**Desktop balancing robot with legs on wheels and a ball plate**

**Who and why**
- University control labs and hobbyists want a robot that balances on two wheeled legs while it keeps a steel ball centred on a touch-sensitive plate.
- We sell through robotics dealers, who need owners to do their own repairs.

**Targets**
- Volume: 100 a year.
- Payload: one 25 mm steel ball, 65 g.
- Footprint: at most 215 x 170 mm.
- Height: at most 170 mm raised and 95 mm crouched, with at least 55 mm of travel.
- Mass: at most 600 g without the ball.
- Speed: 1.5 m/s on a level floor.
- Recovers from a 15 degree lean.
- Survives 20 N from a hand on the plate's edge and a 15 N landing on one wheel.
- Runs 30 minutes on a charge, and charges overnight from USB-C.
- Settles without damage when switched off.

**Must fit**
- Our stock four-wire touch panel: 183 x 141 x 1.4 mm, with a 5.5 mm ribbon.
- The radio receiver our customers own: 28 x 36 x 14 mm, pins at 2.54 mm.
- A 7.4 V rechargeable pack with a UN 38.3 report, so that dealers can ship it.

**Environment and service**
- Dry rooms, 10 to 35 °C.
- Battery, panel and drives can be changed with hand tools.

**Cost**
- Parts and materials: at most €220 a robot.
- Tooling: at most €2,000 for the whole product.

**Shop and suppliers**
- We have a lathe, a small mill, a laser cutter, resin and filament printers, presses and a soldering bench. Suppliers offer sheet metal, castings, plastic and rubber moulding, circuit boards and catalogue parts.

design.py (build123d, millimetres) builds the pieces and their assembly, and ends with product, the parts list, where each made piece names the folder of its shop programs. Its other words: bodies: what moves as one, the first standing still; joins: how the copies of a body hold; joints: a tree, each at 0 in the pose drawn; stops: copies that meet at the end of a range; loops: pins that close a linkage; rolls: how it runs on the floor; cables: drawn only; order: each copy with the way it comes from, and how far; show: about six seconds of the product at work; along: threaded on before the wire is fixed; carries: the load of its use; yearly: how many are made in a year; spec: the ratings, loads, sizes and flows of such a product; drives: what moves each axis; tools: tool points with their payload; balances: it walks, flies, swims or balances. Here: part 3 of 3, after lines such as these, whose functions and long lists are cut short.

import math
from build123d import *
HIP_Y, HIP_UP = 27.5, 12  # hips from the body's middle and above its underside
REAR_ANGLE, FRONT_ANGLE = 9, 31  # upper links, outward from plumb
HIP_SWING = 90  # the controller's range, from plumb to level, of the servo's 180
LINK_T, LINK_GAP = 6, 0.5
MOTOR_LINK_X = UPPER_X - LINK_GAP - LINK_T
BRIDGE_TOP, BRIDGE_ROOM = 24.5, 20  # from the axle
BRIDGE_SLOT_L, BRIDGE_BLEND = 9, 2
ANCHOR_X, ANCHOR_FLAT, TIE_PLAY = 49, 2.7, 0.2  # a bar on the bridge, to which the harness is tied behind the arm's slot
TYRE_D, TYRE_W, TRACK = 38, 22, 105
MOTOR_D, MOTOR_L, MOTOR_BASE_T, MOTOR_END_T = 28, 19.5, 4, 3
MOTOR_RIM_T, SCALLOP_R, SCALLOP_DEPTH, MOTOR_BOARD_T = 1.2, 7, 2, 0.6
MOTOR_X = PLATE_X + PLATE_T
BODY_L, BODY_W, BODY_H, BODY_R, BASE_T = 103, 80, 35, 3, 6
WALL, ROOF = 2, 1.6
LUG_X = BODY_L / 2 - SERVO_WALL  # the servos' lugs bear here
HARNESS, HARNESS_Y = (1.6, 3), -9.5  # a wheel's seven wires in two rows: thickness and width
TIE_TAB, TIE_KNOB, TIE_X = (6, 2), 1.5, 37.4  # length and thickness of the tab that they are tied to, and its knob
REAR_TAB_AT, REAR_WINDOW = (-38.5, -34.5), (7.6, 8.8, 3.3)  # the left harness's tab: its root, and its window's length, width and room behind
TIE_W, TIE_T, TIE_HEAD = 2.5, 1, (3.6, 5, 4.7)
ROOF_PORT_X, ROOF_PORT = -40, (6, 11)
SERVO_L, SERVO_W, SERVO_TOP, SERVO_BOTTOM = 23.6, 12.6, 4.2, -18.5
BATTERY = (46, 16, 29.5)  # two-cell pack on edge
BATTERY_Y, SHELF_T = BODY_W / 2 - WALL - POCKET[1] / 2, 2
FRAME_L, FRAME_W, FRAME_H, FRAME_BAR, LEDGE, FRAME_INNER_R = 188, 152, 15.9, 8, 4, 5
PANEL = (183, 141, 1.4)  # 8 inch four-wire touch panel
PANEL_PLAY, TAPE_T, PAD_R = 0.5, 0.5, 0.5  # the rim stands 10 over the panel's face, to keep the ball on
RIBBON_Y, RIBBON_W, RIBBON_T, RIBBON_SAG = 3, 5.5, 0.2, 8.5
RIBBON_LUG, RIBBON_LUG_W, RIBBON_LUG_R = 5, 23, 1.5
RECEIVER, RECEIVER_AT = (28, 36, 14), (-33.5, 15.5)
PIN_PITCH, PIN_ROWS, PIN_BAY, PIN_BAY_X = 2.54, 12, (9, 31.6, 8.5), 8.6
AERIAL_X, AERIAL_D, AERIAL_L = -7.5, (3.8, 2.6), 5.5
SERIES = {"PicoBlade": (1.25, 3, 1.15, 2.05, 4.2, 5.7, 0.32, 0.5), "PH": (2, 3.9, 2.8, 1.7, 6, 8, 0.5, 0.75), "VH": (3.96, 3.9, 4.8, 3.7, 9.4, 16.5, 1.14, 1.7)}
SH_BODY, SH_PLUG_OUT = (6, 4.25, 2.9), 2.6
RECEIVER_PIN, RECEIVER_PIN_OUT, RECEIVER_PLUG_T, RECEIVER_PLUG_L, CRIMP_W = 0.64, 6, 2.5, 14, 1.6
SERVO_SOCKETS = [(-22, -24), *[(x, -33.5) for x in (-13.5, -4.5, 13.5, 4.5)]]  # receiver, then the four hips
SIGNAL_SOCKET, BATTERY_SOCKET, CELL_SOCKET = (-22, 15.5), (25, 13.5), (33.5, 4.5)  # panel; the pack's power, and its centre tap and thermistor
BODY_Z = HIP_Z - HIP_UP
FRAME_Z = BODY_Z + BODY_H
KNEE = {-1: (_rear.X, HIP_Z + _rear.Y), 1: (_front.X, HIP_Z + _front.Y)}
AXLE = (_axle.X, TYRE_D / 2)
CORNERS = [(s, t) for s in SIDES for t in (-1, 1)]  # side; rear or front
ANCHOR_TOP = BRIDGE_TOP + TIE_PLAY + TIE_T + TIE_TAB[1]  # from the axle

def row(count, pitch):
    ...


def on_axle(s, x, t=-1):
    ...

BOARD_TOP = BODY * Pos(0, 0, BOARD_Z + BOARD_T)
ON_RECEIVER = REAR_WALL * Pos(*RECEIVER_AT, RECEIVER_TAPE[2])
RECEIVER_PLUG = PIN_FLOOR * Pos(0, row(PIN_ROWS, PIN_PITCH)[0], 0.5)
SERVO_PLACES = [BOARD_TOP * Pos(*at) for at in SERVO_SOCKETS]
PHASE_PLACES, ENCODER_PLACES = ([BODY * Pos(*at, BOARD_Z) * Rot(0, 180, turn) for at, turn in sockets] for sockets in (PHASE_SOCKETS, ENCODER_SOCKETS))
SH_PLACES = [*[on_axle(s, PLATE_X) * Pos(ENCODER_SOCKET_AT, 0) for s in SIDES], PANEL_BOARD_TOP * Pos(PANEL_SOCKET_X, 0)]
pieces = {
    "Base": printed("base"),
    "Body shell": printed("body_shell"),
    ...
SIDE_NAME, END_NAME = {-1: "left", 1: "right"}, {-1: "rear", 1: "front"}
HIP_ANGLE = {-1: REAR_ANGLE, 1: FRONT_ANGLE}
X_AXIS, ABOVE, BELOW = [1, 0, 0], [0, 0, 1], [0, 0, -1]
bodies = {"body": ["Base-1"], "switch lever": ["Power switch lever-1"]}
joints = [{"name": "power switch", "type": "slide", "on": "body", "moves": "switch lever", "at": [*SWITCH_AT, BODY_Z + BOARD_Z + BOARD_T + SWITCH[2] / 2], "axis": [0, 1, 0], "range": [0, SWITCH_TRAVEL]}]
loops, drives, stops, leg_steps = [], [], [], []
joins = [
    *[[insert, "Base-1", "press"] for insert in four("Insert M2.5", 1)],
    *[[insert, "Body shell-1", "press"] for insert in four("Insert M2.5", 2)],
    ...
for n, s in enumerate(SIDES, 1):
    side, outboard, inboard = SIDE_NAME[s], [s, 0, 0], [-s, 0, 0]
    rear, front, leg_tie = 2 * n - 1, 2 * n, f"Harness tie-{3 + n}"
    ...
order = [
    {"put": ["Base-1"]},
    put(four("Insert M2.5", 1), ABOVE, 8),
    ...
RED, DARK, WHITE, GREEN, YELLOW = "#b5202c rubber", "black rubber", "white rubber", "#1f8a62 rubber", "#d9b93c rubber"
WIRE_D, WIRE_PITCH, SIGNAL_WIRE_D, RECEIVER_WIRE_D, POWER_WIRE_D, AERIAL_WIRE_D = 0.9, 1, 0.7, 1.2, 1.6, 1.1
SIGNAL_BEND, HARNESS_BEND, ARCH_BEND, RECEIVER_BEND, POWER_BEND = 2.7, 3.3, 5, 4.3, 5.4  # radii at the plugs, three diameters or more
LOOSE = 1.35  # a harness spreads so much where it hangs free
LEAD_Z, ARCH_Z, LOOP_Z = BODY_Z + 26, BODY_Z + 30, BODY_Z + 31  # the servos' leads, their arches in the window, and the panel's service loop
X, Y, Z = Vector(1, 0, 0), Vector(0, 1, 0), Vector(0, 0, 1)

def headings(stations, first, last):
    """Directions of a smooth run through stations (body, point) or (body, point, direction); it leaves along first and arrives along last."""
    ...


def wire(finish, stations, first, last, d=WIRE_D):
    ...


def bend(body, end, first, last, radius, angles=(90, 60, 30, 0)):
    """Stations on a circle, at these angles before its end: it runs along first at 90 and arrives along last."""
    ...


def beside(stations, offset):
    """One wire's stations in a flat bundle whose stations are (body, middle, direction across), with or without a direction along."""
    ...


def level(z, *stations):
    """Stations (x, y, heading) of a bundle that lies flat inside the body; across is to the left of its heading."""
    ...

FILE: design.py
def plug_mouths(series, count, place):
    pitch, _, before, behind, _, mated, _, _ = SERIES[series]
    return [(place * Pos(x, (behind - before) / 2, mated)).position for x in row(count, pitch)]


def sensor_plug_mouths(place):
    return [(place * Pos(SH_BODY[1] / 2 + SH_PLUG_OUT, y, SH_BODY[2] / 2)).position for y in row(4, 1)]


def hanging(start, places, end):
    """Stations (body, middle, way, side of the phase row) of a harness that hangs through these places between two such stations, and twists evenly."""
    stations = [start, *places, end]
    points, ways = [Vector(station[1]) for station in stations], headings(stations, start[2], end[2])[1:]
    sides = [start[3]]
    for way in ways:
        sides.append((sides[-1] - way * sides[-1].dot(way)).normalized())
    twist = sides[-1].get_signed_angle(end[3], end[2]) / len(ways)
    return [(body, points[k], ways[k - 1], sides[k].rotate(Axis((0, 0, 0), ways[k - 1]), k * twist) * LOOSE) for k, (body, *_) in enumerate(places, 1)]


def strand(stations, across, depth):
    """One wire's stations in such a harness."""
    return [(body, middle + way.cross(side) * across + side * depth, way) for body, middle, way, side in stations]


def wheel_harness(n, s):
    """Four encoder wires over three phase wires. They are tied to the base and to the motor link, and hang round the knee between the two."""
    upper, link = f"{SIDE_NAME[s]} rear upper link", f"{SIDE_NAME[s]} motor link"
    up_link, inboard = Vector(0, KNEE[-1][0] - AXLE[0], KNEE[-1][1] - AXLE[1]).normalized(), -s * X

    def on_link(u, x, v=0):
        return (on_axle(s, x) * Pos(u, v)).position

    def in_leg(u, x, dip):
        """A station that runs inboard, and dips by this angle toward the axle."""
        sin, cos = math.sin(math.radians(dip)), math.cos(math.radians(dip))
        return link, on_link(u, x), inboard * cos - up_link * sin, -up_link * cos - inboard * sin

    channel = [("body", Vector(s * x, HARNESS_Y, BODY_Z + HARNESS[1] / 2), s * X, Y) for x in (TIE_X - TIE_W / 2, TIE_X + TIE_W, BODY_L / 2)]
    if s < 0:  # it passes the knee inboard, and crosses the motor link by the lower edge, which never nears the body
        tied = [("body", Vector(REAR_TAB_AT[0] + x, REAR_TAB_AT[1], BODY_Z - HARNESS[0] / 2), -X, -Z) for x in (TIE_TAB[0], -1)]
        loop = [("body", (-47.5, -37, 92.5), (-0.2, -0.5, -1)), (link, (-57, -43, 65), (-1, 0.1, -0.2)), (link, (-68, -36, 65)),
                (link, (-72, -27, 62.5)), (link, (-72, -19.5, 56)), (link, (-67, -13.5, 49))]
    else:
        tied = channel
        loop = [("body", (60, -11, 102)), ("body", (68, -17, 103)), (upper, (72, -31, 97)), (upper, (71.5, -39, 87)), (link, (70, -30.5, 68)), (link, (67, -14, 53))]
    lying = ANCHOR_TOP + HARNESS[0] / 2
    drop, turn = MOTOR_X + BRIDGE_SLOT_L / 2 - HARNESS[0] / 2, lying - BRIDGE_TOP
    leg = [in_leg(lying + 4, MOTOR_LINK_X + LINK_T, 35), in_leg(lying, ANCHOR_X + TIE_W, 0),
           *[in_leg(BRIDGE_TOP + turn * math.cos(math.radians(a)), drop + turn * (1 - math.sin(math.radians(a))), a) for a in (0, 45, 90)]]
    route = [*tied, *hanging(tied[-1], loop, leg[0]), *leg]

    def from_plug(start, heading, z):
        """Down from the plug, and round a bend to this height."""
        end = Vector(start.X, start.Y, z) + heading.normalized() * HARNESS_BEND
        return [("body", start), *bend("body", end, -Z, heading.normalized(), HARNESS_BEND, (70, 35, 0))]

    def run(start, across, depth):
        way = strand(route, across, depth)
        first = way[0][1]
        return (from_plug(start, -Y, first.Z) if s < 0 else from_plug(start, Vector(4, first.Y - start.Y), (first.Z + BODY_Z - HARNESS[1]) / 2)) + way

    wires, over = [], inboard.cross(-up_link)
    starts = sorted(plug_mouths("PicoBlade", 4, ENCODER_PLACES[n - 1]), key=lambda p: p.X + p.Y)
    for colour, start, end, across in zip((GREEN, YELLOW, DARK, RED), starts, sensor_plug_mouths(SH_PLACES[n - 1]), row(4, HARNESS[1] / 4)):
        way = run(start, across, -WIRE_D / 2)
        if s < 0 and colour == DARK:  # the ground wire hangs apart
            apart = [*strand(channel, 0, (HARNESS[0] - SIGNAL_WIRE_D) / 2), ("body", (-61, -9, 100), (-1, 0.2, -0.5)), (link, (-76, -2, 46.5), (0.8, -0.7, -0.6))]
            way = [*from_plug(start, Vector(-1, 1), BODY_Z - 0.5), *apart, *way[-len(leg):]]
        below = bend(link, end, inboard, -up_link, SIGNAL_BEND)
        above = bend(link, way[-1][1] + up_link * (below[0][1] - way[-1][1]).dot(up_link) + inboard * SIGNAL_BEND, -up_link, inboard, SIGNAL_BEND)
        wires.append(wire(colour, [*way, *above, *below], -Z, -up_link, SIGNAL_WIRE_D))
    starts = sorted(plug_mouths("PicoBlade", 3, PHASE_PLACES[n - 1]), key=lambda p: p.X - p.Y)
    for colour, start, across in zip((DARK, WHITE, RED), starts, row(3, WIRE_PITCH)):
        end = on_link(MOTOR_D / 2 - SCALLOP_DEPTH + 0.1, MOTOR_X + (MOTOR_RIM_T + MOTOR_BASE_T) / 2) + over * across
        wires.append(wire(colour, [*run(start, across, SIGNAL_WIRE_D / 2), *strand([in_leg(BRIDGE_ROOM, drop, 90)], across, SIGNAL_WIRE_D / 2), (link, end)], -Z, -up_link))
    return wires


def servo_lead(k, s, t):
    """From the side of the case, over the board and down to its plug; the right ones arch across the wire window."""
    x = SERVO_SOCKETS[k][0]
    root = (s * (LUG_X + SERVO_BOTTOM + 3), t * (HIP_Y - SERVO_W / 2), -90 * t)
    over = [(s * 24, -13, 90 + 90 * s)] if t < 0 else [(root[0], 9, -90), (s * 18, -3, -90 - 70 * s)]
    way = level(LEAD_Z, root, *over)
    if s < 0:
        way += level(LEAD_Z, (x, -21.5 if t < 0 else -16, -90))
    elif t < 0:
        way += [("body", (18.5, -18.5, LEAD_Z + 1), (2, 0, -1), -Y), ("body", (25, -29.5, ARCH_Z), -Z, -Y)]
    else:
        way += [("body", (3, -13, LEAD_Z + 2), (1, -1, 1), (-1, -1, 0.2)), ("body", (-7, -28.5, ARCH_Z), Z, -Y)]
    wires = []
    for colour, end, offset in zip((WHITE, RED, DARK), plug_mouths("PH", 3, SERVO_PLACES[k]), row(3, WIRE_PITCH)):
        if s < 0:
            down = bend("body", end, -Y, -Z, LEAD_Z - end.Z)
        else:
            down = [*bend("body", Vector(end.X, end.Y, ARCH_Z + t * offset - ARCH_BEND), t * X, -Z, ARCH_BEND), ("body", end)]
        wires.append(wire(colour, [*beside(way, offset), *down], -t * Y, -Z))
    return wires


def receiver_lead():
    """Out of the pin bay, round the receiver's side and in by the window."""
    starts = [(RECEIVER_PLUG * Pos(x, 0, RECEIVER_PLUG_L)).position for x in row(3, PIN_PITCH)]
    wires = []
    for colour, start, end, offset in zip((WHITE, RED, DARK), starts, plug_mouths("PH", 3, SERVO_PLACES[0]), row(3, 1.3)):
        way = beside([("body", (-16.2, -61.5, 109.5), (1, 0, -1)), ("body", (-14.5, -53, 115), X), ("body", (-16, -45, 123), X), ("body", (-19, -37, 126), X)], offset)
        back = way[0][1]
        turn = bend("body", back, back - start, Y, (back - start).length / 2, (180, 135, 90, 45))
        wires.append(wire(colour, [*turn, ("body", back, (0.1, 1, 0.1)), *way[1:], *bend("body", end, Y, -Z, RECEIVER_BEND, (60, 30, 0))], -Y, -Z, RECEIVER_WIRE_D))
    return wires

def panel_lead():
    """Down through the roof port, and in a service loop under the roof to its plug: 105 long, so the shell lifts 70."""
    port = [("body", (ROOF_PORT_X, RIBBON_Y, FRAME_Z - ROOF / 2), Y, X - Z * 1.2)]
    loop = level(LOOP_Z, (-33, RIBBON_Y, 0), (-15, -4, 0), (0, -4, 0), (5, 1, 90), (0, 6, 180), (-17.5, 6, 180), (SIGNAL_SOCKET[0], 10.5, 90))
    starts, ends = sensor_plug_mouths(SH_PLACES[2]), plug_mouths("PH", 4, BOARD_TOP * Pos(*SIGNAL_SOCKET))
    wires = []
    for colour, start, end, offset in zip((RED, YELLOW, GREEN, DARK), starts, ends, row(4, WIRE_PITCH)[::-1]):
        way = beside(port + loop, offset)
        down = bend("body", Vector(way[-1][1].X, end.Y, LOOP_Z - end.Y + way[-1][1].Y), Y, -Z, end.Y - way[-1][1].Y, (45, 0))
        wires.append(wire(colour, [("body", start), *way, *down, ("body", end)], X, -Z, SIGNAL_WIRE_D))
    return wires


cables = [*wheel_harness(1, -1), *wheel_harness(2, 1), *receiver_lead(), *panel_lead()]
for k, (s, t) in enumerate(CORNERS, 1):
    cables += servo_lead(k, s, t)
PACK_FACE = BATTERY_Y - BATTERY[1] / 2
for colour, end, x in zip((RED, DARK), plug_mouths("VH", 2, BOARD_TOP * Pos(*BATTERY_SOCKET)), (3, 0.5)):
    over = [("body", (x, PACK_FACE, BODY_Z + 23)), ("body", (x + 4, x + 10, BODY_Z + 28))]
    cables.append(wire(colour, [*over, *bend("body", end, (1, (3 - x) / 5, 0), -Z, POWER_BEND)], -Y, -Z, POWER_WIRE_D))
for colour, end, radius in zip((WHITE, YELLOW), plug_mouths("PH", 2, BOARD_TOP * Pos(*CELL_SOCKET)), (SIGNAL_BEND, RECEIVER_BEND)):
    way = beside(level(end.Z + radius, (14, PACK_FACE, -90), (16, 9, -60), (24, end.Y, 0)), 0)
    cables.append(wire(colour, [*way, *bend("body", end, X, -Z, radius)], -Y, -Z, SIGNAL_WIRE_D))
aerial_root = (ON_RECEIVER * Pos(AERIAL_X, -RECEIVER[1] / 2 - AERIAL_L, RECEIVER[2] / 2)).position
cables.append(wire("grey rubber", [("body", p) for p in (aerial_root, (-35, -48.5, 88.5), (-23, -48, 92), (-15, -44, 96.5), (-10, -33, 99))], X - 2 * Z, Y + Z / 4, AERIAL_WIRE_D))


def hips(left_rear, left_front, right_rear, right_front):
    """A move to these angles from plumb."""
    angles = (left_rear, left_front, right_rear, right_front)
    return {f"{SIDE_NAME[s]} {END_NAME[t]} hip": a - HIP_ANGLE[t] for (s, t), a in zip(CORNERS, angles)}


product = {
    "name": "Wheel-legged desktop balancing robot",
    "yearly": 100,
    "pieces": pieces,
    "bodies": bodies,
    "joins": joins,
    "joints": joints,
    "stops": stops,
    "loops": loops,
    "drives": drives,
    "balances": True,
    "tools": [{"on": "Touch panel-1", "at": [0, 0, FRAME_Z + LEDGE + TAPE_T + PANEL[2]], "payload_kg": 0.065}],
    "carries": [{"on": ["Touch panel-1"], "newtons": 0.65}],  # a steel ball of 25
    "rolls": {"along": [0, 1, 0], "wheels": [["left wheel", "Tyre-1"], ["right wheel", "Tyre-2"]]},
    "cables": cables,
    "order": order,
    "show": [
        {"move": {"roll": 120}, "seconds": 1.2},
        {"move": hips(HIP_SWING, HIP_SWING, HIP_SWING, HIP_SWING), "seconds": 1},
        {"move": hips(0, 0, 0, 0), "seconds": 0.8},
        {"move": hips(55, 55, 25, 25), "seconds": 0.8},
        {"move": hips(25, 25, 55, 55), "seconds": 0.8},
        {"move": {**hips(REAR_ANGLE, FRONT_ANGLE, REAR_ANGLE, FRONT_ANGLE), "roll": 0}, "seconds": 1.4},
    ],
    "spec": {"grams": 572, "volts": 7.4, "size": [FRAME_L + RIBBON_LUG, FRAME_W, FRAME_Z + FRAME_H], "loads": [
        *[{"joint": drive["joint"], "newton_metres": drive["peak"]} for drive in drives],
        {"on": "Top frame-1", "newtons": 20, "way": BELOW, "at": [0, FRAME_W / 2, FRAME_Z + FRAME_H]},  # a hand on the rim
        {"on": "Tyre-1", "newtons": 15, "way": ABOVE, "at": [-TRACK / 2, AXLE[0], 0]},  # landing on one wheel
    ]},
}
